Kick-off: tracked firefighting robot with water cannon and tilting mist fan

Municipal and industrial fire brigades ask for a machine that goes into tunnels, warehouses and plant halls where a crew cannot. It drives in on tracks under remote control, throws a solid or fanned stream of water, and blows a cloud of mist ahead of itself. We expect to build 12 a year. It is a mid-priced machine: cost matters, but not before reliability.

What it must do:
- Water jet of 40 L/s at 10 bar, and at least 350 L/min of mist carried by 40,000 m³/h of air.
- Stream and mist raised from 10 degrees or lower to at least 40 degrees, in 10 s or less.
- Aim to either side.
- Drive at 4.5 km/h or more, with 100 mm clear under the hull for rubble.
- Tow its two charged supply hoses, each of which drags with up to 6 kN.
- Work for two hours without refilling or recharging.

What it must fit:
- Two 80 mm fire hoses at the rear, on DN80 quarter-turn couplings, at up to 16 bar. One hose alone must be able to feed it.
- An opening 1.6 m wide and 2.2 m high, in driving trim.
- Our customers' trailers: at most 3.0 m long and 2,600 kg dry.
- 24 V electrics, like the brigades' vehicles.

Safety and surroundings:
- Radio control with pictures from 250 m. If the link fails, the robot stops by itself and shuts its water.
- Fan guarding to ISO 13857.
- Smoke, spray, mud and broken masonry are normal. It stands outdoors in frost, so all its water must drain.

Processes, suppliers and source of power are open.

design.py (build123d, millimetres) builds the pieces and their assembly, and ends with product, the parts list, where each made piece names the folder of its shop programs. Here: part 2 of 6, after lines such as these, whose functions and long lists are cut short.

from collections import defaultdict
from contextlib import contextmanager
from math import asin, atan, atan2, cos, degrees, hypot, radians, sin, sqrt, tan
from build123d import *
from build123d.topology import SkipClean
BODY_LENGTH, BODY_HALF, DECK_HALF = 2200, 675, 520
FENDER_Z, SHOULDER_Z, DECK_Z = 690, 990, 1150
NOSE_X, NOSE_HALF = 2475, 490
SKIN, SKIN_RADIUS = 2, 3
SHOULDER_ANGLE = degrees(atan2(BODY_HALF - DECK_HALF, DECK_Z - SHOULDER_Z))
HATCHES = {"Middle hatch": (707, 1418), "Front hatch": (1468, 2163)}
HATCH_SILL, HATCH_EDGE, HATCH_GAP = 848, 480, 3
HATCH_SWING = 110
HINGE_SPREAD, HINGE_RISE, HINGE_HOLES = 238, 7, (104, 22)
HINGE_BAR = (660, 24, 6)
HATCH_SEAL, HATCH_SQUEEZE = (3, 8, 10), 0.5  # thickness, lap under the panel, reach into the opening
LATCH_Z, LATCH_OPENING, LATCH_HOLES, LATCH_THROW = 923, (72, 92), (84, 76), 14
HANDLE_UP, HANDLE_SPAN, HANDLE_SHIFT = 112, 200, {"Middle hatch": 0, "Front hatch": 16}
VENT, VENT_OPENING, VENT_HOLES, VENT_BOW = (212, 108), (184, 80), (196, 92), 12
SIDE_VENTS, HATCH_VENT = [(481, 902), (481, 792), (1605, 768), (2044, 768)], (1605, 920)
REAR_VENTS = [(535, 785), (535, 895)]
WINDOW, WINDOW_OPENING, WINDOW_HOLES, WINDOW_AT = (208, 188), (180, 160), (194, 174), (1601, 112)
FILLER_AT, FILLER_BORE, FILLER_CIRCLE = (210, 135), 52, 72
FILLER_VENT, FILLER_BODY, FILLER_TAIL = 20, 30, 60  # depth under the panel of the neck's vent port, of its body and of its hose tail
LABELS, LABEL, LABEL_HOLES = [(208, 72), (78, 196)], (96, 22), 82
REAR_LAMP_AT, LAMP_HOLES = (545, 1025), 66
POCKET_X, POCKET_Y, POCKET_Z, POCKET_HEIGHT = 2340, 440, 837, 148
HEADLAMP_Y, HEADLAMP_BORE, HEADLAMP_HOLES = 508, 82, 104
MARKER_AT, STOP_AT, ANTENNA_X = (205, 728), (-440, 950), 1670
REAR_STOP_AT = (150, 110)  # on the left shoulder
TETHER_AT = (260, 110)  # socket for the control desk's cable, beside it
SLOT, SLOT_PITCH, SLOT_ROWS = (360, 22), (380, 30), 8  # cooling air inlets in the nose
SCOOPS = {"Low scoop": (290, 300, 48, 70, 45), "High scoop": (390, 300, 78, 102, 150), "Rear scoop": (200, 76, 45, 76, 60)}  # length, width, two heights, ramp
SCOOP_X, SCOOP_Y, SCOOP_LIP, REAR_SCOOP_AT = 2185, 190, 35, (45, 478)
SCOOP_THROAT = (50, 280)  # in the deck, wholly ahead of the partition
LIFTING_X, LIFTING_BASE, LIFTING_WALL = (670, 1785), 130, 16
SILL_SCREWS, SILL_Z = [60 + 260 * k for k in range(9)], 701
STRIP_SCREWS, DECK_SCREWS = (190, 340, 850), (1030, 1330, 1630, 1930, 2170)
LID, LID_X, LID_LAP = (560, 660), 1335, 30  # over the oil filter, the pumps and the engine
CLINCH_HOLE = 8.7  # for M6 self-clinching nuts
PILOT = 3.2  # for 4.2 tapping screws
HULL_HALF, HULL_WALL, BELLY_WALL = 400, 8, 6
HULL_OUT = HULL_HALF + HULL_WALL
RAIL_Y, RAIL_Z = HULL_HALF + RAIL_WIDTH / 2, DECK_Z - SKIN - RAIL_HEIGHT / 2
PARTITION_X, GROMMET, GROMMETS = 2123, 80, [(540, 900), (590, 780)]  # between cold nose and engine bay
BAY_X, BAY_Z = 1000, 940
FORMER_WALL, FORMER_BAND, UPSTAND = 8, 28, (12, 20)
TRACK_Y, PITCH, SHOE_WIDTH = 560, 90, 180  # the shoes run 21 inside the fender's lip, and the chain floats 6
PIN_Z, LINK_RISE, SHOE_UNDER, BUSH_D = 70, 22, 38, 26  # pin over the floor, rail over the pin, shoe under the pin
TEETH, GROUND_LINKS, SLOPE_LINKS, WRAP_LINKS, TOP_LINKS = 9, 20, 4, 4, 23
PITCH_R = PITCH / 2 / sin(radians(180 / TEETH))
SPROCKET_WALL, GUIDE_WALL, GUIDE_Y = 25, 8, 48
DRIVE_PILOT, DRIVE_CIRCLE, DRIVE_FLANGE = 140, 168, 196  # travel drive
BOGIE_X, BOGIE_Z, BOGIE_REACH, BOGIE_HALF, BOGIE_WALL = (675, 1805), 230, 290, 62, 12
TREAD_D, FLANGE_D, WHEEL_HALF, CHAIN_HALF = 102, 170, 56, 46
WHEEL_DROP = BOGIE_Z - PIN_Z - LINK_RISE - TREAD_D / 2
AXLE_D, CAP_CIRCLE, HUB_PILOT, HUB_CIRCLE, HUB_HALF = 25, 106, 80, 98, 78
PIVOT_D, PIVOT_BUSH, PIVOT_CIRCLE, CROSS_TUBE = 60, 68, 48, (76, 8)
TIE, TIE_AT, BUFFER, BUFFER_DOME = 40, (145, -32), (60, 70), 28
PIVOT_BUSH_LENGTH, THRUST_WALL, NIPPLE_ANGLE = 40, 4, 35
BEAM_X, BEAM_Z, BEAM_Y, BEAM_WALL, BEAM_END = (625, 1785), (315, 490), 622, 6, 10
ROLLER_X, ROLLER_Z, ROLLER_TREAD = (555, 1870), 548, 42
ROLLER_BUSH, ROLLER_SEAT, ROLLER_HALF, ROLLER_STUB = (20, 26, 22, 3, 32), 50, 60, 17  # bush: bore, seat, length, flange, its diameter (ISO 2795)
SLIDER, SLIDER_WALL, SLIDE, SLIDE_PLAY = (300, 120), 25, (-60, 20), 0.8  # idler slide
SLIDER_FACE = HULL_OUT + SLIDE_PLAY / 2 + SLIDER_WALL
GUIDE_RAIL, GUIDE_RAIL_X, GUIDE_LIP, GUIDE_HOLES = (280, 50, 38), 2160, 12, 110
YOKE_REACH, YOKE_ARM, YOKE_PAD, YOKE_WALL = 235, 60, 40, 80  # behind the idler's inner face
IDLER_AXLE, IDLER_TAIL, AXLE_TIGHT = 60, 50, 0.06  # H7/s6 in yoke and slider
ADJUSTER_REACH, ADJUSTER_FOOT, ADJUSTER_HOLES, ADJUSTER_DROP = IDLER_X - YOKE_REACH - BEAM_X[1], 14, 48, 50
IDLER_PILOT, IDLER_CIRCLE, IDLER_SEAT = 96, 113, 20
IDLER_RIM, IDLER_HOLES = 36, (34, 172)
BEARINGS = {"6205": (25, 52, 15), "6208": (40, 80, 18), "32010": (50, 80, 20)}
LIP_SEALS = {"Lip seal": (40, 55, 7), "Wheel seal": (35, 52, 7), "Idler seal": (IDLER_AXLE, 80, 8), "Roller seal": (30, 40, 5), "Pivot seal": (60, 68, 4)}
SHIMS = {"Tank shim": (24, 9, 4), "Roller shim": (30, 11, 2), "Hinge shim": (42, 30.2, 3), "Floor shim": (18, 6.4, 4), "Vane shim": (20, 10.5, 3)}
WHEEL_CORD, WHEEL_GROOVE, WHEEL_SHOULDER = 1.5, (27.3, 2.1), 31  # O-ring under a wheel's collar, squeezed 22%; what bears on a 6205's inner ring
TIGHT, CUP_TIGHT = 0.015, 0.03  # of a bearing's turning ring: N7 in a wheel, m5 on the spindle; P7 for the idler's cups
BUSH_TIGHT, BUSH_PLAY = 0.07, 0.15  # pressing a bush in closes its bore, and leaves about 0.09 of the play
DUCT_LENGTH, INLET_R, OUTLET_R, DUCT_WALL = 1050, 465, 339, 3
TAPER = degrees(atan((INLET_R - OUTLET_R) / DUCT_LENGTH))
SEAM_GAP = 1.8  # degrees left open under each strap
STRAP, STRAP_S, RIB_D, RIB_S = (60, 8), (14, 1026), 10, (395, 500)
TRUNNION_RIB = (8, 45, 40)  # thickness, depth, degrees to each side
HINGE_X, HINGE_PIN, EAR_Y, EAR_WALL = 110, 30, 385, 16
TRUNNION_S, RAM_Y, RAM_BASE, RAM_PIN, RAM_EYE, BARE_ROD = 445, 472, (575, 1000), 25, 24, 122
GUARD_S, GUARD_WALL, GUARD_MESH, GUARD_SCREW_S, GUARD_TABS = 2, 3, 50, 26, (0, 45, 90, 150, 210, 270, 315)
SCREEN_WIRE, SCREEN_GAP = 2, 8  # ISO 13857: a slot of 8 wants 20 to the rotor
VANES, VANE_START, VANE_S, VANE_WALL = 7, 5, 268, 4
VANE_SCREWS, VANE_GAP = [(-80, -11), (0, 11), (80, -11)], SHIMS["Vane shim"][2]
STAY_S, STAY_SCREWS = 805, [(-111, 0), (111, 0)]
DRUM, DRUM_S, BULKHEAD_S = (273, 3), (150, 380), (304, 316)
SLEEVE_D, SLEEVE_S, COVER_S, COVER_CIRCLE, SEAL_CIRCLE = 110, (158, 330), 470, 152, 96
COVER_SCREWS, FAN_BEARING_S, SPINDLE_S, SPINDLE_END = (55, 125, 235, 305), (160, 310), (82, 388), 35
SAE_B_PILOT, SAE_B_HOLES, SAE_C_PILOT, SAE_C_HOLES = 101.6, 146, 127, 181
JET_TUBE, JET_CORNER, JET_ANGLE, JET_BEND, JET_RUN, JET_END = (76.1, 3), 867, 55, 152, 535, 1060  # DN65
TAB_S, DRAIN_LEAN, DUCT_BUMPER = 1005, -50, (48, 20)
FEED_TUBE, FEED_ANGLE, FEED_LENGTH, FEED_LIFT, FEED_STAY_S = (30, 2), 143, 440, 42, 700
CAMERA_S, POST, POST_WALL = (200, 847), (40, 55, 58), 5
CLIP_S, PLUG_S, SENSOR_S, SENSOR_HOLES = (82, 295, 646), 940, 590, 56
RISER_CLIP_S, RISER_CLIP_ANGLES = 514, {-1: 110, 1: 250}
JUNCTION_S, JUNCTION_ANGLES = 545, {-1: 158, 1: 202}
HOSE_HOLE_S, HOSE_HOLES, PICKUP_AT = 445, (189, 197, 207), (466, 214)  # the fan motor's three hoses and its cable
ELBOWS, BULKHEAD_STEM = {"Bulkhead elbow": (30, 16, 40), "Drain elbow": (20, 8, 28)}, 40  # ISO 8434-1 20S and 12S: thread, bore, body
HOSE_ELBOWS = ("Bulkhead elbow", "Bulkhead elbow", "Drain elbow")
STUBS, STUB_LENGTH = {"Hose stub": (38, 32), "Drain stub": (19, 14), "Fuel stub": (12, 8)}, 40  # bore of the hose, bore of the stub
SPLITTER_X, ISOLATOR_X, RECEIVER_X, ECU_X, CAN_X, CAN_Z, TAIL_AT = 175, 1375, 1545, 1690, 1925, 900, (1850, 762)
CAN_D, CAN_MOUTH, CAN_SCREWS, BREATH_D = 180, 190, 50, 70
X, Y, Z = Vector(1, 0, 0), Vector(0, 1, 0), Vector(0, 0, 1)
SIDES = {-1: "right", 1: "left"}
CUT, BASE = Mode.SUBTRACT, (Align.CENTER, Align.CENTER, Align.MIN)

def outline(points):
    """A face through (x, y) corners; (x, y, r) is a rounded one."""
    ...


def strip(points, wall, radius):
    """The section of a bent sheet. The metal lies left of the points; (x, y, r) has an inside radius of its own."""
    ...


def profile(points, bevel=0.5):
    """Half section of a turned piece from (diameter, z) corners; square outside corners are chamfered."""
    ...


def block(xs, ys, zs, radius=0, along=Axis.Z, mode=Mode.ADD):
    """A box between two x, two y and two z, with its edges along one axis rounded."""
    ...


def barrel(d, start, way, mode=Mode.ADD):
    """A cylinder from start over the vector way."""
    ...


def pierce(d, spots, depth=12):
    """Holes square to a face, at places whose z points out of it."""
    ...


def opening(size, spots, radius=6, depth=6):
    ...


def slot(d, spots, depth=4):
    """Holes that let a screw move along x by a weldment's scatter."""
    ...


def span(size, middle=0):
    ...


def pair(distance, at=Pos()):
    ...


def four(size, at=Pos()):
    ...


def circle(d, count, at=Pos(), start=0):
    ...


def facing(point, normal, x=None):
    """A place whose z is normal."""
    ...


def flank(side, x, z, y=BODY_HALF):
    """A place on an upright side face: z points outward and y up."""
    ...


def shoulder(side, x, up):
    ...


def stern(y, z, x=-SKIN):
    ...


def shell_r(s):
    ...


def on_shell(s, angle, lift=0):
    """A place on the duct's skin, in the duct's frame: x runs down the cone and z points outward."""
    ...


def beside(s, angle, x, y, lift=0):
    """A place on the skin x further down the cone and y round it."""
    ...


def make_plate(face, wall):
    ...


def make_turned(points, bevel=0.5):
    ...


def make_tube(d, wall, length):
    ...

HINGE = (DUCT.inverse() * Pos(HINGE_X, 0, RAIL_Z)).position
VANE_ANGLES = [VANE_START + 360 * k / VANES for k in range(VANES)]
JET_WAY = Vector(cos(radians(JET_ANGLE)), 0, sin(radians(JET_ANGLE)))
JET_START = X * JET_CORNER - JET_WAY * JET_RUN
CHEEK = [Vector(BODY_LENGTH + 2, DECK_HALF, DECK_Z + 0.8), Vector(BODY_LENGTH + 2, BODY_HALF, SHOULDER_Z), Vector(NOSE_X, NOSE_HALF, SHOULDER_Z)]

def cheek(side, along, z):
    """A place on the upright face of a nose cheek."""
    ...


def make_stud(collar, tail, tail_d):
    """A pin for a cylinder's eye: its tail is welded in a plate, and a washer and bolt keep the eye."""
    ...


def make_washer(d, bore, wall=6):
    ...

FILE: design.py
def make_sprocket_spacer():
    length = GUIDE_Y - SPROCKET_WALL / 2
    with BuildPart() as spacer:
        revolve(profile([(DRIVE_PILOT + 0.4, 0), (DRIVE_FLANGE, 0), (DRIVE_FLANGE, length), (DRIVE_PILOT + 0.4, length)], 1), Axis.Z)
        pierce(13.5, circle(DRIVE_CIRCLE, TEETH), 40)
    return spacer.part


def make_sprocket_disc():
    with BuildPart() as disc:
        Cylinder(160, GUIDE_WALL, align=BASE)
        Hole(DRIVE_PILOT / 2 + 0.2)
        pierce(13.5, circle(DRIVE_CIRCLE, TEETH))
        pierce(30, circle(264, 12, start=15))
    return disc.part


def make_guide_rail():
    """Guides the idler's slider; its lip points to +y"""
    length, width, height = GUIDE_RAIL
    foot = (width - GUIDE_LIP) / 2
    with BuildPart() as rail:
        block(span(length), (-foot, foot + GUIDE_LIP), (0, height))
        block(span(length), (foot, foot + GUIDE_LIP), (0, SLIDER_WALL + SLIDE_PLAY), mode=CUT)
        pierce(13.5, [Pos(x, 0) for x in (-GUIDE_HOLES, 0, GUIDE_HOLES)], height)
    return rail.part


def make_slider():
    with BuildPart() as slider:
        with BuildSketch(Plane.XZ):
            with Locations((55 - SLIDER[0] / 2, 0)):
                RectangleRounded(*SLIDER, 6)
            Circle(IDLER_TAIL / 2, mode=CUT)
        extrude(amount=SLIDER_WALL / 2, both=True)
    return slider.part


def make_idler_yoke():
    """Welded on the slider, whose face is y = 0. It reaches round the wheel to the adjuster, which pushes in the chain's own plane, so that the
    slide takes no moment from the chain's pull; 52 kN give 105 MPa in the arm alone"""
    middle, pad = TRACK_Y - SLIDER_FACE, YOKE_PAD - YOKE_REACH
    with BuildPart() as yoke:
        with BuildSketch():
            add(outline([(48, 0), (48, YOKE_ARM, 6), (pad + 35, YOKE_ARM, 25), (pad, middle - 25, 25), (pad, middle + 28, 6), (-YOKE_REACH, middle + 28), (-YOKE_REACH, 0)]))
        extrude(amount=YOKE_WALL / 2, both=True)
        barrel(IDLER_AXLE, (0, 0, 0), Y * YOKE_ARM, CUT)
        barrel(12, (-YOKE_REACH, middle, 0), X * YOKE_PAD, CUT)
    return yoke.part


IDLER_END, IDLER_BORE = IDLER_SEAT + BEARINGS["32010"][2], BEARINGS["32010"][1] - CUP_TIGHT


def make_idler_axle():
    """Pressed into the yoke until it stands on the slider; z is measured from the middle of the track.
    52 kN give 170 MPa at the bearings' shoulder, and 410 in its fillet"""
    root, end = SLIDER_FACE - TRACK_Y, IDLER_END - 0.5
    tail, d, seat = IDLER_TAIL + AXLE_TIGHT, IDLER_AXLE + AXLE_TIGHT, BEARINGS["32010"][0]
    with BuildPart() as axle:
        revolve(profile([(0, root - 22), (tail, root - 22), (tail, root), (d, root), (d, -IDLER_END), (seat, -IDLER_END, 1), (seat, end), (0, end)], 1), Axis.Z)
        barrel(12, (0, 0, end), Z * -30, CUT)
    return axle.part


def make_idler_wheel(stock=0):
    """Its rim runs on the chain's bushes at up to 930 MPa, and is induction hardened. stock: left in the bearing seats for grinding."""
    rim, end, bore = 2 * PITCH_R - BUSH_D, CHAIN_HALF + GUIDE_WALL, IDLER_BORE - 2 * stock
    half = [(73, IDLER_SEAT), (bore, IDLER_SEAT), (bore, end - 1 - stock), (IDLER_BORE + 2, end), (IDLER_PILOT, end), (IDLER_PILOT, CHAIN_HALF), (130, CHAIN_HALF), (130, IDLER_RIM / 2, 2), (rim, IDLER_RIM / 2)]
    with BuildPart() as wheel:
        revolve(profile(half + [(d, -z, *r) for d, z, *r in half[::-1]], 1), Axis.Z)
        pierce(IDLER_HOLES[0], circle(IDLER_HOLES[1], 8), IDLER_RIM)
        pierce(8, [spot for z in span(2 * CHAIN_HALF) for spot in circle(IDLER_CIRCLE, 6, Pos(0, 0, z))], 22)
    return wheel.part


def make_idler_disc():
    with BuildPart() as disc:
        Cylinder(150, GUIDE_WALL, align=BASE)
        Hole(IDLER_PILOT / 2 + 0.2)
        pierce(9, circle(IDLER_CIRCLE, 6))
        pierce(48, circle(192, 8))
    return disc.part


def make_idler_cap():
    """Bedded in sealant; it keeps the wheel's grease in."""
    with BuildPart() as cap:
        revolve(profile([(64, 0), (132, 0), (132, 5), (84, 5), (84, 24, 8), (0, 24), (0, 18), (64, 18)]), Axis.Z)
        pierce(9, circle(IDLER_CIRCLE, 6))
    return cap.part


def make_idler_sleeve():
    """Clamped between the two cones, and faced at fitting to leave the wheel 0.05 of end play"""
    bore = BEARINGS["32010"][0] + 0.2
    return make_turned([(bore, -IDLER_SEAT), (58, -IDLER_SEAT), (58, IDLER_SEAT), (bore, IDLER_SEAT)])


def make_idler_washer():
    return make_washer(IDLER_AXLE, 13.5, GUIDE_WALL)


def make_end_washer():
    return make_washer(50, 13.5)


def make_adjuster():
    """Grease cylinder, along z from the beam's end. 150 bar on the 50 plunger hold 29 kN, against 27 kN from the chain in reverse"""
    with BuildPart() as barrel_:
        revolve(profile([(0, 0), (70, 0), (70, 195), (50.2, 195), (50.2, 180), (56, 180), (56, ADJUSTER_FOOT), (0, ADJUSTER_FOOT)], 0), Axis.Z)
        block(span(76), (-ADJUSTER_DROP - 14, 38), (0, ADJUSTER_FOOT), 10)
        barrel(12, (0, -30, 50), Y * -16)  # filling valve
        barrel(2, (0, 0, 50), Y * -46, CUT)
        pierce(12, pair(ADJUSTER_HOLES, Pos(0, -ADJUSTER_DROP)), 15)
    return barrel_.part


def make_adjuster_rod():
    """Plunger with a nitrogen chamber behind a floating piston: 30 of recoil raise its force to 52 kN. The floating piston is drawn fast"""
    foot, collar = ADJUSTER_FOOT - SLIDE[0], 180 - SLIDE[1]
    with BuildPart() as rod:
        revolve(profile([(0, foot), (55.8, foot), (55.8, collar), (50, collar), (50, ADJUSTER_REACH), (0, ADJUSTER_REACH)], 0), Axis.Z)
        barrel(36, (0, 0, foot + 22), Z * 130, CUT)
        barrel(2, (0, 0, foot + 146), Y * -25, CUT)  # charging valve
        barrel(10, (0, 0, ADJUSTER_REACH), Z * -24, CUT)
    return rod.part


ROLLER_THRUST = ROLLER_SEAT + ROLLER_BUSH[3] + 0.5


def make_roller():
    mouth, flange = LIP_SEALS["Roller seal"][1], CHAIN_HALF + GUIDE_WALL
    half = [(ROLLER_BUSH[1], ROLLER_SEAT), (mouth, ROLLER_SEAT), (mouth, ROLLER_HALF), (mouth + 12, ROLLER_HALF), (mouth + 12, flange), (90, flange), (90, CHAIN_HALF), (ROLLER_TREAD, CHAIN_HALF)]
    return make_turned(half + [(d, -z) for d, z in half[::-1]])


def make_roller_bush():
    return make_bush(*ROLLER_BUSH)


def make_roller_washer():
    """Clamped on the axle's stub; the outer seal runs on it"""
    d, length = LIP_SEALS["Roller seal"][0], BEAM_Y - TRACK_Y - ROLLER_THRUST
    return make_turned([(ROLLER_STUB, 0), (d, 0), (d, length), (ROLLER_STUB, length)])


def make_roller_axle():
    start, end = HULL_OUT + SHIMS["Roller shim"][2] - TRACK_Y, BEAM_Y - TRACK_Y - 0.3
    collar, d, stub = LIP_SEALS["Roller seal"][0], ROLLER_BUSH[0] - BUSH_PLAY, ROLLER_STUB - 0.05
    with BuildPart() as axle:
        revolve(profile([(0, start), (collar, start), (collar, -ROLLER_THRUST), (d, -ROLLER_THRUST), (d, ROLLER_THRUST), (stub, ROLLER_THRUST), (stub, end), (0, end)]), Axis.Z)
        pierce(10, [Pos(0, 0, start), Pos(0, 0, end)], 22)
    return axle.part


PIVOT_END = HUB_HALF + THRUST_WALL + 0.3
PIVOT_SEAT = HUB_HALF - 1 - LIP_SEALS["Pivot seal"][2] - PIVOT_BUSH_LENGTH
NIPPLE = Rot(0, 0, NIPPLE_ANGLE) * facing(X * 58, X, Z)


def make_bogie_pivot():
    """Hollow stub, welded in the end of a cross tube."""
    root = HULL_OUT - TRACK_Y
    with BuildPart() as pivot:
        revolve(profile([(36, root - 40), (PIVOT_D - 0.4, root - 40), (PIVOT_D - 0.4, root), (80, root), (80, -PIVOT_END), (PIVOT_D - BUSH_PLAY, -PIVOT_END), (PIVOT_D - BUSH_PLAY, PIVOT_END), (36, PIVOT_END)], 1), Axis.Z)
        pierce(6, circle(PIVOT_CIRCLE, 3, Pos(0, 0, PIVOT_END)), 16)
    return pivot.part


def make_pivot_ring():
    with BuildPart() as ring:
        Cylinder(38, 4, align=BASE)
        Hole(18)
        pierce(6.6, circle(PIVOT_CIRCLE, 3))
    return ring.part


def make_bogie_hub():
    """The room between its bushes is filled with grease, which leaves under the seals' lips."""
    half = [(PIVOT_BUSH - 3, PIVOT_SEAT), (PIVOT_BUSH, PIVOT_SEAT), (PIVOT_BUSH, HUB_HALF), (HUB_PILOT, HUB_HALF), (HUB_PILOT, BOGIE_HALF), (116, BOGIE_HALF)]
    with BuildPart() as hub:
        revolve(profile(half + [(d, -z) for d, z in half[::-1]]), Axis.Z)
        pierce(8, [spot for z in span(2 * BOGIE_HALF) for spot in circle(HUB_CIRCLE, 4, Pos(0, 0, z), 45)], 18)
        pierce(8, [NIPPLE], 28)
    return hub.part


def make_grease_nipple():
    """Angled; its head points along x"""
    with BuildPart() as nipple:
        block(span(9), span(9), (0, 13), 1.5)
        barrel(8, (0, 0, 0), Z * -8)
        barrel(4.5, (0, 0, 9), X * 10)
        barrel(6.5, (9, 0, 9), X * 4)
    return nipple.part


def make_bush(bore, seat, length, flange, rim):
    """Flanged bronze bush; its flange is trapped, so it cannot walk out."""
    return make_turned([(bore, -length), (seat + BUSH_TIGHT, -length), (seat + BUSH_TIGHT, 0), (rim, 0), (rim, flange), (bore, flange)])


def make_bogie_bush():
    return make_turned([(PIVOT_D, 0), (PIVOT_BUSH + BUSH_TIGHT, 0), (PIVOT_BUSH + BUSH_TIGHT, PIVOT_BUSH_LENGTH), (PIVOT_D, PIVOT_BUSH_LENGTH)])


def make_bogie_plate():
    wheels, r = [(x, -WHEEL_DROP) for x in span(2 * BOGIE_REACH)], 82
    heel = (BOGIE_REACH - r * sin(radians(30)), -WHEEL_DROP - r * cos(radians(30)))
    with BuildPart() as plate:
        with BuildSketch():
            with BuildLine():
                Polyline((-heel[0], heel[1]), (-BOGIE_REACH, r - WHEEL_DROP), (BOGIE_REACH, r - WHEEL_DROP), heel)
                ThreePointArc(heel, (0, -90), (-heel[0], heel[1]))
            make_face()
            with Locations(*wheels):
                Circle(r)
            Circle(60)
        extrude(amount=BOGIE_WALL)
        pierce(HUB_PILOT + 0.3, [Pos()], 15)
        pierce(9, circle(HUB_CIRCLE, 4, start=45), 15)
        pierce(13.5, pair(2 * TIE_AT[0], Pos(0, TIE_AT[1])), 15)
        pierce(AXLE_D, [Pos(*wheel) for wheel in wheels], 15)
        pierce(8, [spot for wheel in wheels for spot in circle(CAP_CIRCLE, 4, Pos(*wheel))], 15)
    return plate.part


def make_bogie_tie():
    with BuildPart() as tie:
        Box(TIE, TIE, 2 * BOGIE_HALF)
        pierce(12, [Pos(0, 0, z) for z in span(2 * BOGIE_HALF)], 24)
        pierce(10, [facing(Y * (TIE / 2), Y)], 20)
    return tie.part


def make_buffer(d, height, stud, length, dome):
    """Rubber buffer with a threaded stud."""
    return make_turned([(0, -length), (stud, -length), (stud, 0), (d, 0), (d, height, dome), (0, height)], 0)


COLLAR_SEAT = WHEEL_HALF - 2 - LIP_SEALS["Wheel seal"][2]
WHEEL_SEAT = COLLAR_SEAT - BEARINGS["6205"][2]


def make_road_wheel():
    bore = BEARINGS["6205"][1] - TIGHT
    half = [(44, WHEEL_SEAT), (bore, WHEEL_SEAT), (bore, WHEEL_HALF), (FLANGE_D, WHEEL_HALF), (FLANGE_D, CHAIN_HALF), (TREAD_D, CHAIN_HALF)]
    return make_turned(half + [(d, -z) for d, z in half[::-1]], 1)


def make_wheel_collar():
    """Clamped between a bearing and a bogie plate. The wheel's seal runs on it, and an O-ring in its outer end seals it on the axle"""
    d, bore, length, (groove, depth) = LIP_SEALS["Wheel seal"][0], AXLE_D + 0.05, BOGIE_HALF - COLLAR_SEAT, WHEEL_GROOVE
    return make_turned([(bore, 0), (WHEEL_SHOULDER, 0), (d, 1), (d, length), (groove, length), (groove, length - depth), (bore, length - depth, 0)], 0.2)


def make_wheel_sleeve():
    """As long as the wheel's shoulder, so that the axle's clamp passes from inner ring to inner ring and spares the balls"""
    bore = AXLE_D + 0.2
    return make_turned([(bore, -WHEEL_SEAT), (WHEEL_SHOULDER, -WHEEL_SEAT), (WHEEL_SHOULDER, WHEEL_SEAT), (bore, WHEEL_SEAT)], 0.2)


def make_wheel_axle():
    """A bolt in its tail draws plates, collars, inner rings and sleeve against its head"""
    end, d = BOGIE_HALF + BOGIE_WALL, AXLE_D - 0.04
    with BuildPart() as axle:
        revolve(profile([(0, 1.5 - end), (d, 1.5 - end), (d, end), (33, end), (33, end + 5.5), (0, end + 5.5)], 1), Axis.Z)
        barrel(12, (0, 0, 1.5 - end), Z * 30, CUT)
        pierce(5, pair(18, Pos(0, 0, end + 5.5)), 5)  # for a pin spanner
    return axle.part


def make_axle_cap():
    with BuildPart() as cap:
        revolve(profile([(34, 0), (130, 0), (130, 8), (66, 8), (66, 18, 8), (0, 18), (0, 6), (34, 6)]), Axis.Z)
        pierce(9, circle(CAP_CIRCLE, 4))
    return cap.part


def make_bearing_ring(size, inner, share=0.32, bevel=0.6):
    """share: of the section that the inner ring takes. Balls and rollers are left out"""
    bore, outside, width = BEARINGS[size]
    split = bore + share * (outside - bore)
    d0, d1 = (bore, split) if inner else (split + 0.6, outside)
    return make_turned([(d0, 0), (d1, 0), (d1, width), (d0, width)], bevel)


# ======================================================================== Covers
def skin(low, inner):
    """Section of the left side's skin, from the height low over the shoulder to the deck."""
    return strip([(BODY_HALF, low), (BODY_HALF, SHOULDER_Z), (DECK_HALF, DECK_Z), (inner, DECK_Z)], SKIN, SKIN_RADIUS)


def hatch_x(name):
    return sum(HATCHES[name]) / 2


def hinge_places(side, name):
    """On the hinge line: x along it, y outward."""
    return [facing((x, side * (HATCH_EDGE + 1), DECK_Z + HINGE_RISE), Z, X * side) for x in span(2 * HINGE_SPREAD, hatch_x(name))]


def hinge_screws(side, name, leaf):
    return [spot for hinge in hinge_places(side, name) for spot in pair(HINGE_HOLES[0], hinge * Pos(0, leaf * HINGE_HOLES[1], 4 - HINGE_RISE))]


def vent_holes(spots):
    opening(VENT_OPENING, spots)
    pierce(PILOT, [hole for spot in spots for hole in four(VENT_HOLES, spot)], 4)


def eye_notches():
    for x in LIFTING_X:
        block(span(LIFTING_BASE + 24, x), (380, RAIL_Y + 16), span(20, DECK_Z), 4, mode=CUT)


def make_hinge_strip(name):
    """Closes the top of a hatch's opening; welded in and ground flush."""
    with BuildPart() as piece:
        block(HATCHES[name], (HULL_HALF, HATCH_EDGE), (DECK_Z - SKIN, DECK_Z))
        eye_notches()
        pierce(6, [Pos(x, RAIL_Y, DECK_Z) for x in STRIP_SCREWS + DECK_SCREWS], 4)
        pierce(6.6, hinge_screws(1, name, -1), 8)
    return piece.part


def make_hinge_bar():
    """Takes the hinges' screws under a strip or a hatch, and spreads their torque along the sheet"""
    with BuildPart() as bar:
        Box(*HINGE_BAR, align=BASE)
        pierce(6, [hole for hinge in pair(2 * HINGE_SPREAD) for hole in pair(HINGE_HOLES[0], hinge)])
    return bar.part


def make_middle_strip():
    return make_hinge_strip("Middle hatch")


def make_front_strip():
    return make_hinge_strip("Front hatch")


def make_side_panel(side):
    with BuildPart() as panel:
        extrude(Plane.YZ * skin(FENDER_Z + 0.5, HULL_HALF), BODY_LENGTH, dir=X)
        for xs in HATCHES.values():
            block(xs, (380, 700), (HATCH_SILL, 1200), mode=CUT)
        block((RAM_BASE[0] - 175, RAM_BASE[0] + 22), (380, RAM_Y + 34), span(20, DECK_Z), 8, mode=CUT)
        eye_notches()
        if side < 0:
            mirror(about=Plane.XZ, mode=Mode.REPLACE)
        vent_holes([flank(side, *at) for at in SIDE_VENTS])
        pierce(7, [flank(side, x, SILL_Z) for x in SILL_SCREWS], 4)
        pierce(6, [Pos(x, side * RAIL_Y, DECK_Z) for x in STRIP_SCREWS + DECK_SCREWS], 4)
        if side < 0:
            pierce(FILLER_BORE + 1, [shoulder(side, *FILLER_AT)], 4)
            pierce(PILOT, circle(FILLER_CIRCLE, 4, shoulder(side, *FILLER_AT), 45) + [hole for at in LABELS for hole in pair(LABEL_HOLES, shoulder(side, *at))], 4)
        else:
            pierce(BREATH_D + 14, [flank(side, *TAIL_AT)], 4)  # for the tail pipe
            pierce(22.5, [shoulder(side, *REAR_STOP_AT)], 4)
            pierce(20.5, [shoulder(side, *TETHER_AT)], 4)
            opening((150, 44), [Pos(REAR_SCOOP_AT[0] + 100, REAR_SCOOP_AT[1], DECK_Z)])
    return panel.part


def make_right_panel():
    return make_side_panel(-1)


def make_left_panel():
    return make_side_panel(1)


def make_pod_end():
    with BuildPart() as end:
        with BuildSketch(Plane.YZ):
            add(outline([(HULL_HALF, FENDER_Z + 0.5), (BODY_HALF, FENDER_Z + 0.5), (BODY_HALF, SHOULDER_Z, 5), (DECK_HALF, DECK_Z, 5), (HULL_HALF, DECK_Z)]))
        extrude(amount=SKIN / 2, both=True)
        vent_holes([stern(*at) for at in REAR_VENTS])
        pierce(12, [stern(*REAR_LAMP_AT)], 4)
        pierce(PILOT, pair(LAMP_HOLES, stern(*REAR_LAMP_AT)), 4)
    return end.part


def handle_place(side, name):
    return shoulder(side, hatch_x(name) + HANDLE_SHIFT[name], HANDLE_UP)


def make_hatch(side, name):
    x0, x1 = HATCHES[name]
    latch = flank(side, hatch_x(name), LATCH_Z)
    with BuildPart() as hatch:
        extrude(Plane.YZ.offset(x0 + HATCH_GAP) * skin(HATCH_SILL + HATCH_GAP, HATCH_EDGE + HATCH_GAP), x1 - x0 - 2 * HATCH_GAP, dir=X)
        if side < 0:
            mirror(about=Plane.XZ, mode=Mode.REPLACE)
        opening(LATCH_OPENING, [latch])
        pierce(PILOT, four(LATCH_HOLES, latch), 8)
        pierce(6.6, hinge_screws(side, name, 1), 8)
        pierce(9, pair(HANDLE_SPAN, handle_place(side, name)), 4)
        if name == "Front hatch":
            vent_holes([flank(side, *HATCH_VENT)])
            opening(WINDOW_OPENING, [shoulder(side, *WINDOW_AT)])
            pierce(PILOT, four(WINDOW_HOLES, shoulder(side, *WINDOW_AT)), 4)
    return hatch.part


def make_middle_hatch():
    return make_hatch(1, "Middle hatch")


def make_right_front_hatch():
    return make_hatch(-1, "Front hatch")


def make_left_front_hatch():
    return make_hatch(1, "Front hatch")

def make_hatch_seal(name):
    """Frame of rubber behind a hatch's joints, glued under the panel and on the formers; the shut hatch presses on its lip"""
    (wall, lap, reach), length = HATCH_SEAL, HATCHES[name][1] - HATCHES[name][0]
    inset = tan(radians(SHOULDER_ANGLE / 2))
    with BuildPart() as seal:
        for depth, edge, size in ((SKIN, -lap, length), (SKIN - HATCH_SQUEEZE, HATCH_GAP + 1, length - 2 * HATCH_GAP - 2)):
            way = [(BODY_HALF - depth, HATCH_SILL + edge), (BODY_HALF - depth, SHOULDER_Z - depth * inset), (DECK_HALF - depth * inset, DECK_Z - depth), (HATCH_EDGE + edge, DECK_Z - depth)]
            extrude(Plane.YZ * strip(way, wall, 0.5), size / 2, both=True)
        block(span(length - 2 * FORMER_WALL), (HATCH_EDGE + reach, 700), (HATCH_SILL + reach, 1200), mode=CUT)
        block(span(51), (600, 700), span(60, HATCH_SILL), mode=CUT)  # the keeper laps the joint here
    return seal.part


def make_keeper():
    """The latch bolt hooks behind it"""
    return make_plate(outline([(-25, -104, 4), (25, -104, 4), (25, -34, 4), (-25, -34, 4)]), 4)


def lid_screws(at=Pos()):
    return [at * Pos(x, y) for x in (*span(LID[0] - LID_LAP), 0) for y in span(LID[1] - LID_LAP)]


def make_deck_lid():
    with BuildPart() as lid:
        block(span(LID[0]), span(LID[1]), (0, SKIN), 15)
        pierce(7, lid_screws())
    return lid.part


def make_deck():
    """Engine deck, nose slope and front wall in one sheet."""
    top = DECK_Z + SKIN
    crest, brow = Vector(BODY_LENGTH, top), Vector(NOSE_X, SHOULDER_Z)
    down = (brow - crest).normalized()
    slope, length = Plane((BODY_LENGTH, 0, top), (down.X, 0, down.Y), (-down.Y, 0, down.X)), (brow - crest).length
    edge = lambda u: DECK_HALF - 0.9 + (NOSE_HALF - DECK_HALF) * u / length
    with BuildPart() as deck:
        extrude(Plane.XZ * strip([(NOSE_X, FENDER_Z + 0.5), tuple(brow)[:2], tuple(crest)[:2], (BAY_X, top)], SKIN, SKIN_RADIUS), RAIL_Y + 17, both=True)
        extrude(Plane.XZ * strip([(NOSE_X, FENDER_Z + 0.5), tuple(brow)[:2], tuple(crest + down * 8)[:2]], SKIN, SKIN_RADIUS), NOSE_HALF - 1.02, both=True)
        extrude(slope * outline([(8, -edge(8)), (length - 8, -edge(length - 8)), (length - 8, edge(length - 8)), (8, edge(8))]), SKIN, dir=-slope.z_dir)
        for side in SIDES:
            block(span(20, NOSE_X), (side * POCKET_Y, side * 600), span(POCKET_HEIGHT, POCKET_Z), 4, Axis.X, CUT)
            block(span(LIFTING_BASE + 24, LIFTING_X[1]), (side * (RAIL_Y - 16), side * 500), span(20, top), 4, mode=CUT)
            slot(5.5, [Pos(x, side * RAIL_Y, top) * Rot(0, 0, 90) for x in DECK_SCREWS])
        opening(SCOOP_THROAT, [Pos(PARTITION_X + 10 + SCOOP_THROAT[0] / 2, side * SCOOP_Y, top) for side in SIDES], 10)
        for face in (facing((NOSE_X, 0, FENDER_Z), X, Z), slope.location):
            opening(SLOT[::-1], [face * Pos(45 + SLOT_PITCH[1] * k, y) for y in span(SLOT_PITCH[0]) for k in range(SLOT_ROWS)], 7)
        opening([size - 2 * LID_LAP for size in LID], [Pos(LID_X, 0, top)], 20)
        pierce(CLINCH_HOLE, lid_screws(Pos(LID_X, 0, top)), 4)
        pierce(22.5, [facing((NOSE_X, *STOP_AT), X)], 4)
        pierce(12.5, [Pos(ANTENNA_X, 0, top)], 4)
    return deck.part


def make_cheek(side):
    """Corner of the nose: an upright face with two laps behind the front wall, and a three-cornered facet folded over from it."""
    crest, rear, front = CHEEK
    way, length = (front - rear).normalized(), (front - rear).length
    up = (crest - rear) - way * way.dot(crest - rear)
    wall, facet = Plane(rear, way, way.cross(Z)), Plane(rear, way, way.cross(up))
    tip, height, out = way.dot(crest - rear), up.length, Z.cross(way)
    lean = up.normalized()
    lap = rear + way * ((NOSE_X - SKIN - rear.X) / way.X)
    end, notch, low = (lap - rear).length - 2.7, (POCKET_X - rear.X) / way.X, FENDER_Z + 0.5 - SHOULDER_Z
    sill, lintel = span(POCKET_HEIGHT, POCKET_Z - SHOULDER_Z)
    across_facet = lambda v: (tip * v / height + 0.3, length - (length - tip) * v / height - 1.9)
    with BuildPart() as piece:
        extrude(Plane(rear + way * 4, out, way) * strip([(0, -6), (0, 0), (6 * lean.dot(out), 6 * lean.Z)], SKIN, SKIN_RADIUS), length - 20, dir=way)
        extrude(wall * outline([(0.3, -4), (0.3, low), (end, low), (end, sill), (notch, sill, 4), (notch, lintel, 4), (end, lintel), (end, -4)]), SKIN, dir=wall.z_dir)
        for z0, z1 in ((FENDER_Z + 8, POCKET_Z - POCKET_HEIGHT / 2 - 8), (POCKET_Z + POCKET_HEIGHT / 2 + 8, SHOULDER_Z - 12)):
            extrude(Pos(0, 0, z0) * strip([(lap.X, lap.Y - 25), tuple(lap)[:2], tuple(lap - way * 10)[:2]], SKIN, SKIN_RADIUS), z1 - z0, dir=Z)
        extrude(facet * outline([(across_facet(4)[0], 4), (across_facet(4)[1], 4), (across_facet(height - 4)[1], height - 4), (across_facet(height - 4)[0], height - 4)]), SKIN, dir=facet.z_dir)
        if side < 0:
            mirror(about=Plane.XZ, mode=Mode.REPLACE)
        pierce(PILOT, pair(LAMP_HOLES - 20, cheek(side, *MARKER_AT) * Rot(0, 0, 90)), 4)
        pierce(10, [cheek(side, *MARKER_AT)], 4)
    return piece.part


def make_right_cheek():
    return make_cheek(-1)


def make_left_cheek():
    return make_cheek(1)


def make_lamp_pocket():
    """Recess for a headlamp behind the nose's corner; z is measured from its middle."""
    back, front, half = POCKET_X - SKIN, NOSE_X - SKIN, POCKET_HEIGHT / 2 + SKIN
    inside = lambda x: CHEEK[1].Y + (CHEEK[2].Y - CHEEK[1].Y) * (x - CHEEK[1].X) / (CHEEK[2].X - CHEEK[1].X) - 2.43
    with BuildPart() as pocket:
        extrude(Plane.XZ.offset(-POCKET_Y - 5) * strip([(front, half), (back, half), (back, -half), (front, -half)], SKIN, SKIN_RADIUS), inside(back + 8) - POCKET_Y - 5, dir=Y)
        extrude(strip([(back, POCKET_Y + 20), (back, POCKET_Y - SKIN), (front, POCKET_Y - SKIN)], SKIN, SKIN_RADIUS), half - 7, both=True)
        extrude(outline([(back + 8, inside(back + 8)), (front + 1, inside(front + 1)), (front + 1, 600), (back + 8, 600)]), 100, both=True, mode=CUT)
        pierce(HEADLAMP_BORE + 1, [facing((back, HEADLAMP_Y, 0), X)], 4)
        pierce(PILOT, pair(HEADLAMP_HOLES, facing((back, HEADLAMP_Y, 0), X, Z)), 4)
    return pocket.part


def make_scoop(name):
    """Air scoop on the deck; its mouth is at x = 0 and it runs toward -x."""
    length, width, low, high, ramp = SCOOPS[name]
    knee, lip = Vector(SCOOP_LIP - length, low), Vector(SCOOP_LIP, high)
    way = (lip - knee).normalized()
    start, end = knee + way * 8, lip - way * 3
    roof = Plane((start.X, 0, start.Y), Y, (way.X, 0, way.Y))
    under = lambda p, depth: (p.X + way.Y * depth, p.Y - way.X * depth)
    with BuildPart() as scoop:
        extrude(Plane.XZ * strip([tuple(lip)[:2], tuple(knee)[:2], (knee.X - ramp, SKIN)], SKIN, SKIN_RADIUS), width / 2 - 7, both=True)
        extrude(roof * strip([(width / 2, -10), (width / 2, 0), (-width / 2, 0), (-width / 2, -10)], SKIN, SKIN_RADIUS), (end - start).length, dir=roof.z_dir)
        wall = outline([under(end, 7), under(start, 7), under(knee, 7), (knee.X - ramp + 8, SKIN), (knee.X - ramp + 8, 0), (0, 0)])
        for side in SIDES:
            extrude(Plane.XZ.offset(side * width / 2) * wall, SKIN, dir=Y * side)
    return scoop.part


def make_low_scoop():
    return make_scoop("Low scoop")


def make_high_scoop():
    return make_scoop("High scoop")


def make_rear_scoop():
    return make_scoop("Rear scoop")


def make_frame(size, window, holes, wall=2):
    with BuildPart() as frame:
        with BuildSketch():
            RectangleRounded(*size, 5)
            if window:
                RectangleRounded(*window, 6, mode=CUT)
            with Locations(*holes):
                Circle(2.3, mode=CUT)
        extrude(amount=wall)
    return frame.part


def make_vent_frame():
    return make_frame(VENT, (VENT_OPENING[0] - 4, VENT_OPENING[1] - 2), four(VENT_HOLES))


def make_window_frame():
    return make_frame(WINDOW, WINDOW_OPENING, four(WINDOW_HOLES))


def make_window_pane():
    return make_frame(WINDOW, None, four(WINDOW_HOLES))


def make_label_plate():
    return make_frame(LABEL, None, pair(LABEL_HOLES))


def make_vent_grille():
    """Seven louvres that bow out through the frame."""
    width, height = VENT_OPENING[0] - 2, VENT_OPENING[1] - 2
    half = width / 2 - 4
    with BuildPart() as grille:
        block(span(VENT[0]), span(VENT[1]), (0, 2), 5)
        block(span(width), span(height), (-7, 0), 6)
        with BuildSketch(Plane.XZ):
            with BuildLine():
                Polyline((-half, 4), (-half, 0), (half, 0), (half, 4))
                ThreePointArc((half, 4), (0, VENT_BOW), (-half, 4))
            make_face()
        extrude(amount=height / 2 - 1.5, both=True)
        with Locations(*[Pos(0, 11 * (k - 2.5), 2.5) * Rot(30, 0, 0) for k in range(6)]):
            Box(width - 16, 5.5, 32, mode=CUT)
        pierce(4.6, four(VENT_HOLES))
    return grille.part


def make_handle():
    half = HANDLE_SPAN / 2
    with BuildPart() as handle:
        extrude(Plane.XZ * outline([(-half - 16, 0), (-half + 16, 0), (-half + 40, 34, 10), (half - 40, 34, 10), (half - 16, 0), (half + 16, 0), (half + 16, 12, 6), (half - 26, 50, 14), (-half + 26, 50, 14), (-half - 16, 12, 6)]), 14, both=True)
        pierce(8, pair(HANDLE_SPAN), 13)
    return handle.part


def make_latch():
    """Flush paddle latch with a lock barrel in its paddle; its bolt slides in the back of the pan."""
    with BuildPart() as pan:
        block(span(98), span(116), (0, 2), 12)
        block(span(LATCH_OPENING[0] - 2), (-30, LATCH_OPENING[1] / 2 - 1), (-22, 0), 6)
        block(span(62), (-26, 41), (-5, 2), 5, mode=CUT)
        block(span(54), (-22, 20), (-5, 1), 4)
        barrel(20, (0, -10, 1), Z * 2.5)
        block(span(2), span(11, -10), (-3, 4), mode=CUT)
        block(span(20.4), (-31, 0), (-16.7, -6.3), mode=CUT)
        block(span(30), (-12, 0 + LATCH_THROW), (-16.7, -6.3), mode=CUT)
        pierce(4.6, four(LATCH_HOLES))
    return pan.part


def make_latch_bolt():
    with BuildPart() as bolt:
        extrude(Plane.YZ * outline([(-45, -6.5), (-45, -8.5), (-37, -16.5), (0, -16.5), (0, -6.5)]), 10, both=True)
        block(span(29), (-12, 0), (-16.5, -6.5))
    return bolt.part


def make_hinge_leaf(moving):
    """Torque hinge; the two lugs of each leaf meet when the hatch is fully open."""
    way, lean = 1 if moving else -1, radians(90 - HATCH_SWING / 2)
    lug = outline([(way * 8 * cos(lean), 8 * sin(lean)), (way * 26 * cos(lean), 26 * sin(lean)), (way * 33, -3), (way * 8, -3)])
    with BuildPart() as leaf:
        block(span(124), (way * 8, way * 34), (-HINGE_RISE, 4 - HINGE_RISE))
        for x0, x1 in [span(59.6)] if moving else [(-62, -30), (30, 62)]:
            barrel(13, (x0, 0, 0), X * (x1 - x0))
            block((x0, x1), (way * 2, way * 8), (-HINGE_RISE, 4 - HINGE_RISE))
        for x in span(64):
            extrude(Plane.YZ.offset(x) * lug, 12, both=True)
        barrel(6.1 if moving else 6, (-31, 0, 0), X * 62, CUT if moving else Mode.ADD)
        pierce(6.6, pair(HINGE_HOLES[0], Pos(0, way * HINGE_HOLES[1])))
    return leaf.part


def make_filler():
    """Filler neck on a square flange, with a lugged, locking cap. The air that leaves the tank as it fills comes up to a port in its upper side"""
    (d, bore), end = STUBS["Hose stub"], -FILLER_TAIL
    tail = [(40, 5 - FILLER_BODY), (bore, -FILLER_BODY), (bore, end), (d + 2, end), (d + 2, end + 5), (d, end + 5), (d, -FILLER_BODY), (FILLER_BORE, -FILLER_BODY)]
    with BuildPart() as neck:
        revolve(profile([*tail, (FILLER_BORE, 0), (58, 0), (58, 32), (62, 34), (62, 66, 5), (34, 76), (34, 82), (0, 82), (0, 30), (40, 30)], 0), Axis.Z)
        barrel(STUBS["Fuel stub"][1], (0, 0, -FILLER_VENT), Y * FILLER_BORE, CUT)
        block(span(86), span(86), (0, 3), 12)
        barrel(40, (0, 0, 0), Z * 3, CUT)
        block(span(14), span(4), (76, 82), mode=CUT)
        block(span(100), span(18), (38, 60), 5)
        block(span(18), span(100), (38, 60), 5)
        pierce(4.6, circle(FILLER_CIRCLE, 4, start=45), 4)
    return neck.part


def make_lamp(holes, size):
    """Surface lamp on a flange."""
    with BuildPart() as lamp:
        block(span(holes + 14), span(size[1]), (0, 4), 4)
        block(span(size[0]), span(size[1]), (4, size[2]), 4)
        pierce(4.6, pair(holes))
    return lamp.part


def make_headlamp():
    with BuildPart() as lamp:
        revolve(profile([(0, -55), (60, -55), (HEADLAMP_BORE, -30), (HEADLAMP_BORE, 0), (92, 0), (92, 8), (80, 8), (60, 12), (0, 13)], 0), Axis.Z)
        block(span(HEADLAMP_HOLES + 16), span(24), (0, 4), 8)
        pierce(4.6, pair(HEADLAMP_HOLES))
    return lamp.part


def make_stop_button():
    return make_turned([(0, -14), (22, -14), (22, 0), (29, 0), (29, 6), (16, 6), (16, 14), (32, 14), (32, 24, 6), (0, 24)], 0)


def make_stop_contacts():
    with BuildPart() as contacts:
        block(span(34), span(40), (0, 48), 4)
        barrel(22, (0, 0, 0), Z * 15, CUT)
    return contacts.part


def make_tether_socket():
    return make_turned([(0, -20), (20, -20), (20, 0), (30, 0), (30, 4), (24, 4), (24, 10), (28, 10), (28, 26, 3), (0, 26)], 0)


def make_antenna():
    return make_turned([(0, -16), (12, -16), (12, 0), (30, 0), (28, 10), (10, 20), (7, 45), (3.5, 48), (3.5, 166), (6, 167), (6, 173), (0, 173)], 0)


# ======================================================================== Duct and fan
def shell_holes(top):
    """(s, angle, diameter) of the round holes in one half of the cone."""
    holes = [(GUARD_SCREW_S, angle, 6.6) for angle in GUARD_TABS if angle not in (90, 270)] + [(TAB_S, 0, 10), (TAB_S, 180, 10), (*PICKUP_AT, 16.5)]
    holes += [(HOSE_HOLE_S, angle, ELBOWS[name][0] + 0.5) for angle, name in zip(HOSE_HOLES, HOSE_ELBOWS)]
    holes += [(FEED_STAY_S, FEED_STAY_ANGLE, 10)] + [(JUNCTION_S, angle, 10) for angle in JUNCTION_ANGLES.values()] + [(RISER_CLIP_S, angle, 6.6) for angle in RISER_CLIP_ANGLES.values()]
    for s, angles, screws in ((VANE_S, VANE_ANGLES, VANE_SCREWS), (STAY_S, [STAY_ANGLE], STAY_SCREWS)):
        for x, y in screws:
            at = s + x * cos(radians(TAPER))
            holes += [(at, angle - degrees(y / shell_r(at)), 11) for angle in angles]
    return [hole for hole in holes if (cos(radians(hole[1])) > 0) == top]


FOOT = 32  # from a vane's blade to the middle of its foot
STAY_ANGLE = 5
FEED_STAY_ANGLE = FEED_ANGLE + 7
JET_HOLE = 76.2  # a 3 inch hole saw


def make_shell(top):
    """Half of the rolled cone."""
    slant = DUCT_LENGTH / cos(radians(TAPER))
    wall = on_shell(0, (-90 if top else 90) + SEAM_GAP) * (Plane.XZ * outline([(0, 0), (slant, 0), (slant, -DUCT_WALL), (0, -DUCT_WALL)]))
    with BuildPart() as shell:
        revolve(wall, Axis.X, 180 - 2 * SEAM_GAP)
        for d in sorted({hole[2] for hole in shell_holes(top)}):
            pierce(d, [on_shell(s, angle) for s, angle, size in shell_holes(top) if size == d], 6)
        if not top:
            barrel(JET_HOLE, JET_START, JET_WAY * 200, CUT)  # for the jet pipe
    return shell.part


def make_upper_shell():
    return make_shell(True)


def make_lower_shell():
    return make_shell(False)


def strap_x(s):
    """Distance down a strap, whose x = 0 lies on the inlet's edge."""
    return s / cos(radians(TAPER))


TRUNNION_FOOT = shell_r(TRUNNION_S - 24) + STRAP[1] / cos(radians(TAPER))


def make_strap():
    """Joins the two halves of the cone and carries a trunnion, the cameras and their cable."""
    trunnion = on_shell(0, 0).inverse() * Pos(TRUNNION_S, 0, shell_r(TRUNNION_S) + STRAP[1] / 2)
    with BuildPart() as strap:
        block([strap_x(s) for s in STRAP_S], span(STRAP[0]), (0, STRAP[1]), 3)
        pierce(29.6, [Pos(trunnion.position)])
        pierce(6.6, [Pos(strap_x(GUARD_SCREW_S), 0)])
        pierce(8, [Pos(strap_x(s), 0) for s in (TAB_S, PLUG_S)])
        pierce(6, [Pos(strap_x(s), 0) for s in CLIP_S] + pair(SENSOR_HOLES, Pos(strap_x(SENSOR_S), 0)))
    return strap.part


def make_trunnion():
    return make_stud(RAM_Y - RAM_EYE / 2 - 0.2 - TRUNNION_FOOT, STRAP[1] + 2, 28)


def make_trunnion_rib():
    """Inside the cone behind a trunnion, whose moment it spreads over the sheet; it lies about +x"""
    wall, depth, angle = TRUNNION_RIB
    r = shell_r(TRUNNION_S + wall / 2) - DUCT_WALL / cos(radians(TAPER)) - 0.1
    at = lambda radius, way: Vector(radius, 0).rotate(Axis.Z, way * angle)
    with BuildPart() as rib:
        with BuildSketch():
            with BuildLine():
                ThreePointArc(at(r, -1), at(r, 0), at(r, 1))
                Line(at(r, 1), at(r - 12, 1))
                ThreePointArc(at(r - 12, 1), at(r - depth, 0), at(r - 12, -1))
                Line(at(r - 12, -1), at(r, -1))
            make_face()
        extrude(amount=wall / 2, both=True)
    return rib.part


def hoop_r(s):
    """Centre-line radius of a rod that lies on the cone."""
    return shell_r(s) + (RIB_D / 2 + 0.05) / cos(radians(TAPER))


def rib_angle(s):
    return 180 - 2 * degrees(asin((STRAP[0] / 2 + 1.5) / (hoop_r(s) - RIB_D / 2)))


def make_hoop(radius, angle):
    with BuildPart() as hoop:
        with BuildSketch(Plane.XZ):
            with Locations((radius, 0)):
                Circle(RIB_D / 2)
        revolve(axis=Axis.Z, revolution_arc=angle)
    return hoop.part


def make_inlet_rim():
    return make_hoop(hoop_r(6), 360)


def make_rear_rib():
    return make_hoop(hoop_r(RIB_S[0]), rib_angle(RIB_S[0]))


def make_front_rib():
    return make_hoop(hoop_r(RIB_S[1]), rib_angle(RIB_S[1]))


def make_ear():
    """Hinge ear; its top edge follows the cone. Both seats are reamed in line after welding."""
    inner = EAR_Y - EAR_WALL / 2
    seam = [(s, -sqrt(shell_r(s) ** 2 - inner**2)) for s in (24, 110, 200)]
    with BuildPart() as ear:
        with BuildSketch(Plane.XZ):
            with BuildLine():
                ThreePointArc(*seam)
                Polyline(seam[2], (seam[2][0] + 4, seam[2][1] - 18), (HINGE.X + 22, HINGE.Z - 28), (HINGE.X - 33, HINGE.Z + 14), seam[0])
            make_face()
            with Locations((HINGE.X, HINGE.Z)):
                Circle(36)
                Circle(18, mode=CUT)
        extrude(amount=EAR_WALL / 2, both=True)
    return ear.part


def make_ear_bush():
    return make_bush(HINGE_PIN, 36, EAR_WALL, 3.6, 46)


def make_pad():
    """Tapped pad on the cone."""
    with BuildPart() as pad:
        block(span(40), span(36), (0, STRAP[1]), 4)
        Hole(4)
    return pad.part


def make_angle(width, foot, leg, wall, hole_in_leg):
    """A bent angle whose foot lies on z = 0 and whose leg stands at y = 0, toward -y."""
    with BuildPart() as angle:
        extrude(Plane.YZ * strip([(-foot, 0), (0, 0), (0, leg)], wall, wall), width / 2, both=True)
        pierce(9, [facing((0, 0, leg - 18), Y) if hole_in_leg else Pos(0, 13 - foot)], 8)
    return angle.part


def make_camera_post():
    return make_angle(*POST, POST_WALL, True)


def make_camera():
    """Camera in a stainless housing with a hood, on a ball foot."""
    with BuildPart() as camera:
        revolve(profile([(0, 0), (30, 0), (30, 8), (16, 12), (16, 18), (32, 22, 5), (32, 42, 5), (14, 48), (14, 66), (0, 66)], 0), Axis.Z)
        barrel(48, (-100, 0, 85), X * 205)
        barrel(54, (92, 0, 85), X * 18)
        barrel(30, (110, 0, 85), X * 12)
        barrel(16, (-112, 0, 75), X * 14)
        block((-45, 45), span(20), (56, 64))
        extrude(Plane.YZ.offset(-92) * outline([(-28, 88), (-28, 113, 22), (28, 113, 22), (28, 88)]), 196, dir=X)
        barrel(8, (0, 0, 0), Z * 14, CUT)
    return camera.part


def make_clip():
    """P-clip for the camera cable."""
    with BuildPart() as clip:
        block(span(14), (-7, 12), (0, 2))
        barrel(13, (-7, 14, 6.5), X * 14)
        barrel(9, (-7, 14, 6.5), X * 14, CUT)
        pierce(6.6, [Pos()])
    return clip.part


def make_inclinometer():
    with BuildPart() as sensor:
        block(span(SENSOR_HOLES + 16), (-22, 8), (0, 4), 4)
        block(span(40), (-22, 8), (4, 22), 4)
        pierce(6.6, pair(SENSOR_HOLES))
    return sensor.part


def make_junction_box():
    with BuildPart() as box:
        block(span(40), span(60), (0, 24), 5)
        pierce(9, [Pos()], 25)
    return box.part


def guard_seat(angle):
    """Where a guard tab lies: inside the cone, or inside a strap."""
    return on_shell(GUARD_SCREW_S, angle, 0 if angle in (90, 270) else -DUCT_WALL - 0.15)


def make_guard_tab(angle, rim):
    seat = guard_seat(angle)
    point = (Rot(-angle, 0, 0) * seat).position
    at = lambda s: (s, point.Z - (s - point.X) * tan(radians(TAPER)))
    with BuildPart() as tab:
        extrude(Rot(angle, 0, 0) * (Plane.XZ * strip([at(GUARD_SCREW_S + 13), at(GUARD_S), (GUARD_S, rim - 5)], GUARD_WALL, GUARD_WALL)), 10, both=True)
        pierce(CLINCH_HOLE, [seat], 5)
    return tab.part


GUARD_R = INLET_R - DUCT_WALL - SCREEN_GAP


def make_screen():
    """Keeps fingers from the rotor; it is spot-welded behind the guard's bars"""
    inside, pitch = Face(Wire.make_circle(GUARD_R - 15)), SCREEN_WIRE + SCREEN_GAP
    count = int((GUARD_R - 20) / pitch)
    slots = [(Pos(0, k * pitch) * Face.make_rect(2 * GUARD_R, SCREEN_GAP) & inside).face().outer_wire() for k in range(-count, count + 1)]
    with BuildPart() as screen:
        extrude(Face(Wire.make_circle(GUARD_R - 8), slots), SCREEN_WIRE, dir=Z, clean=False)
    return screen.part


def make_guard():
    """Inlet guard cut as a square mesh, with tabs folded into the cone."""
    rim = GUARD_R
    inside, cell = Face(Wire.make_circle(rim - 14)), Face.make_rect(GUARD_MESH - 5, GUARD_MESH - 5)
    spots = [(GUARD_MESH * i, GUARD_MESH * k) for i in range(-9, 10) for k in range(-9, 10)]
    cells = [Pos(at) * cell if hypot(*at) < rim - 50 else (Pos(at) * cell & inside).face() for at in spots if hypot(*at) < rim - 22]
    mesh = Face(Wire.make_circle(rim), [hole.outer_wire() for hole in cells])
    with BuildPart() as guard:
        extrude(Plane.YZ.offset(GUARD_S) * mesh, GUARD_WALL, dir=X, clean=False)
        add([make_guard_tab(angle, rim) for angle in GUARD_TABS])
    return guard.part


def make_footed_blade(s, length, edge, screws, gap=0):
    """An upright blade whose rolled foot lies inside the top of the cone, gap below it; edge is its free outline in s and height."""
    seat = on_shell(s, 0, -DUCT_WALL - gap - 0.1)
    r = shell_r(s + length / 2) - DUCT_WALL - 2
    lean = (FOOT - 13) / r
    rise = lambda y: r * (1 / cos(lean) - 1) - abs(y) * tan(lean)
    section = strip([(FOOT - 5, rise(FOOT - 5)), (0, rise(0), r - VANE_WALL), (-FOOT, rise(FOOT)), (-FOOT, -16)], VANE_WALL, VANE_WALL)
    top = [(seat * Pos(x, 0, -13)).position for x in span(length)]
    with BuildPart() as blade:
        extrude(seat * (Plane.YZ * section), length / 2, both=True)
        extrude(Plane.XZ.offset(FOOT) * outline([(top[0].X, top[0].Z), (top[1].X, top[1].Z), *edge]), VANE_WALL, dir=Y)
        pierce(11, [beside(s, 0, x, y, -DUCT_WALL - gap) for x, y in screws], 6)
    return blade.part


def make_vane():
    """Holds the stator drum in the cone. Shims under the feet centre the rotor, and then the feet are drilled through the cone's holes"""
    root = sqrt((DRUM[0] / 2) ** 2 - (FOOT - VANE_WALL) ** 2) + 0.05
    return make_footed_blade(VANE_S, 200, [(DRUM_S[1] - 12, root), (DRUM_S[0] + 15, root)], VANE_SCREWS, VANE_GAP)


def make_nozzle_stay():
    """Steadies the jet pipe from the top of the cone; it is welded to the pipe as it lies under its holes"""
    root = sqrt((JET_TUBE[0] / 2) ** 2 - (FOOT - VANE_WALL) ** 2) + 0.05
    return make_footed_blade(STAY_S, 262, [(JET_END - 40, root + 25), (JET_END - 40, root), (JET_END - 110, root), (JET_END - 135, root + 30)], STAY_SCREWS)


def make_drum():
    return make_tube(*DRUM, DRUM_S[1] - DRUM_S[0])


def cover_screws(z=0):
    return [Rot(0, 0, angle) * Pos(COVER_CIRCLE / 2, 0, z) for angle in COVER_SCREWS]


def make_bulkhead():
    with BuildPart() as bulkhead:
        Cylinder(DRUM[0] / 2 - DRUM[1] - 0.2, BULKHEAD_S[1] - BULKHEAD_S[0], align=BASE)
        Hole(SLEEVE_D / 2 + 0.15)
        pierce(10, cover_screws(), 15)
    return bulkhead.part


def make_bearing_sleeve():
    """z is s, as on the spindle, the seal cap and the coupling cover"""
    (s0, s1), (bore, width) = SLEEVE_S, BEARINGS["6208"][1:]
    rear, front = FAN_BEARING_S[0] + width, FAN_BEARING_S[1]
    with BuildPart() as sleeve:
        revolve(profile([(bore, s0), (SLEEVE_D, s0), (SLEEVE_D, BULKHEAD_S[1]), (176, BULKHEAD_S[1]), (176, s1), (bore, s1), (bore, front), (70, front), (70, rear), (bore, rear)], 1), Axis.Z)
        pierce(11, cover_screws(s1), 15)
        pierce(6, circle(SEAL_CIRCLE, 4, Pos(0, 0, s0)), 14)
    return sleeve.part


def make_seal_cap():
    s = SLEEVE_S[0]
    with BuildPart() as cap:
        revolve(profile([(55, s - 8), (SLEEVE_D, s - 8), (SLEEVE_D, s), (79.9, s), (79.9, s + 1.8), (68, s + 1.8), (68, s), (55, s)], 0.4), Axis.Z)
        pierce(6.6, circle(SEAL_CIRCLE, 4, Pos(0, 0, s)))
    return cap.part


def make_coupling_cover():
    """Its mouth takes an SAE B motor flange."""
    s = SLEEVE_S[1]
    with BuildPart() as cover:
        revolve(profile([(55, s), (68, s), (68, s - 2), (79.9, s - 2), (79.9, s), (176, s), (176, COVER_S), (SAE_B_PILOT, COVER_S), (SAE_B_PILOT, s + 12), (55, s + 12)], 0.4), Axis.Z)
        pierce(11, cover_screws(COVER_S), COVER_S - s)
        pierce(12, pair(SAE_B_HOLES, Pos(0, 0, COVER_S)), 26)
    return cover.part
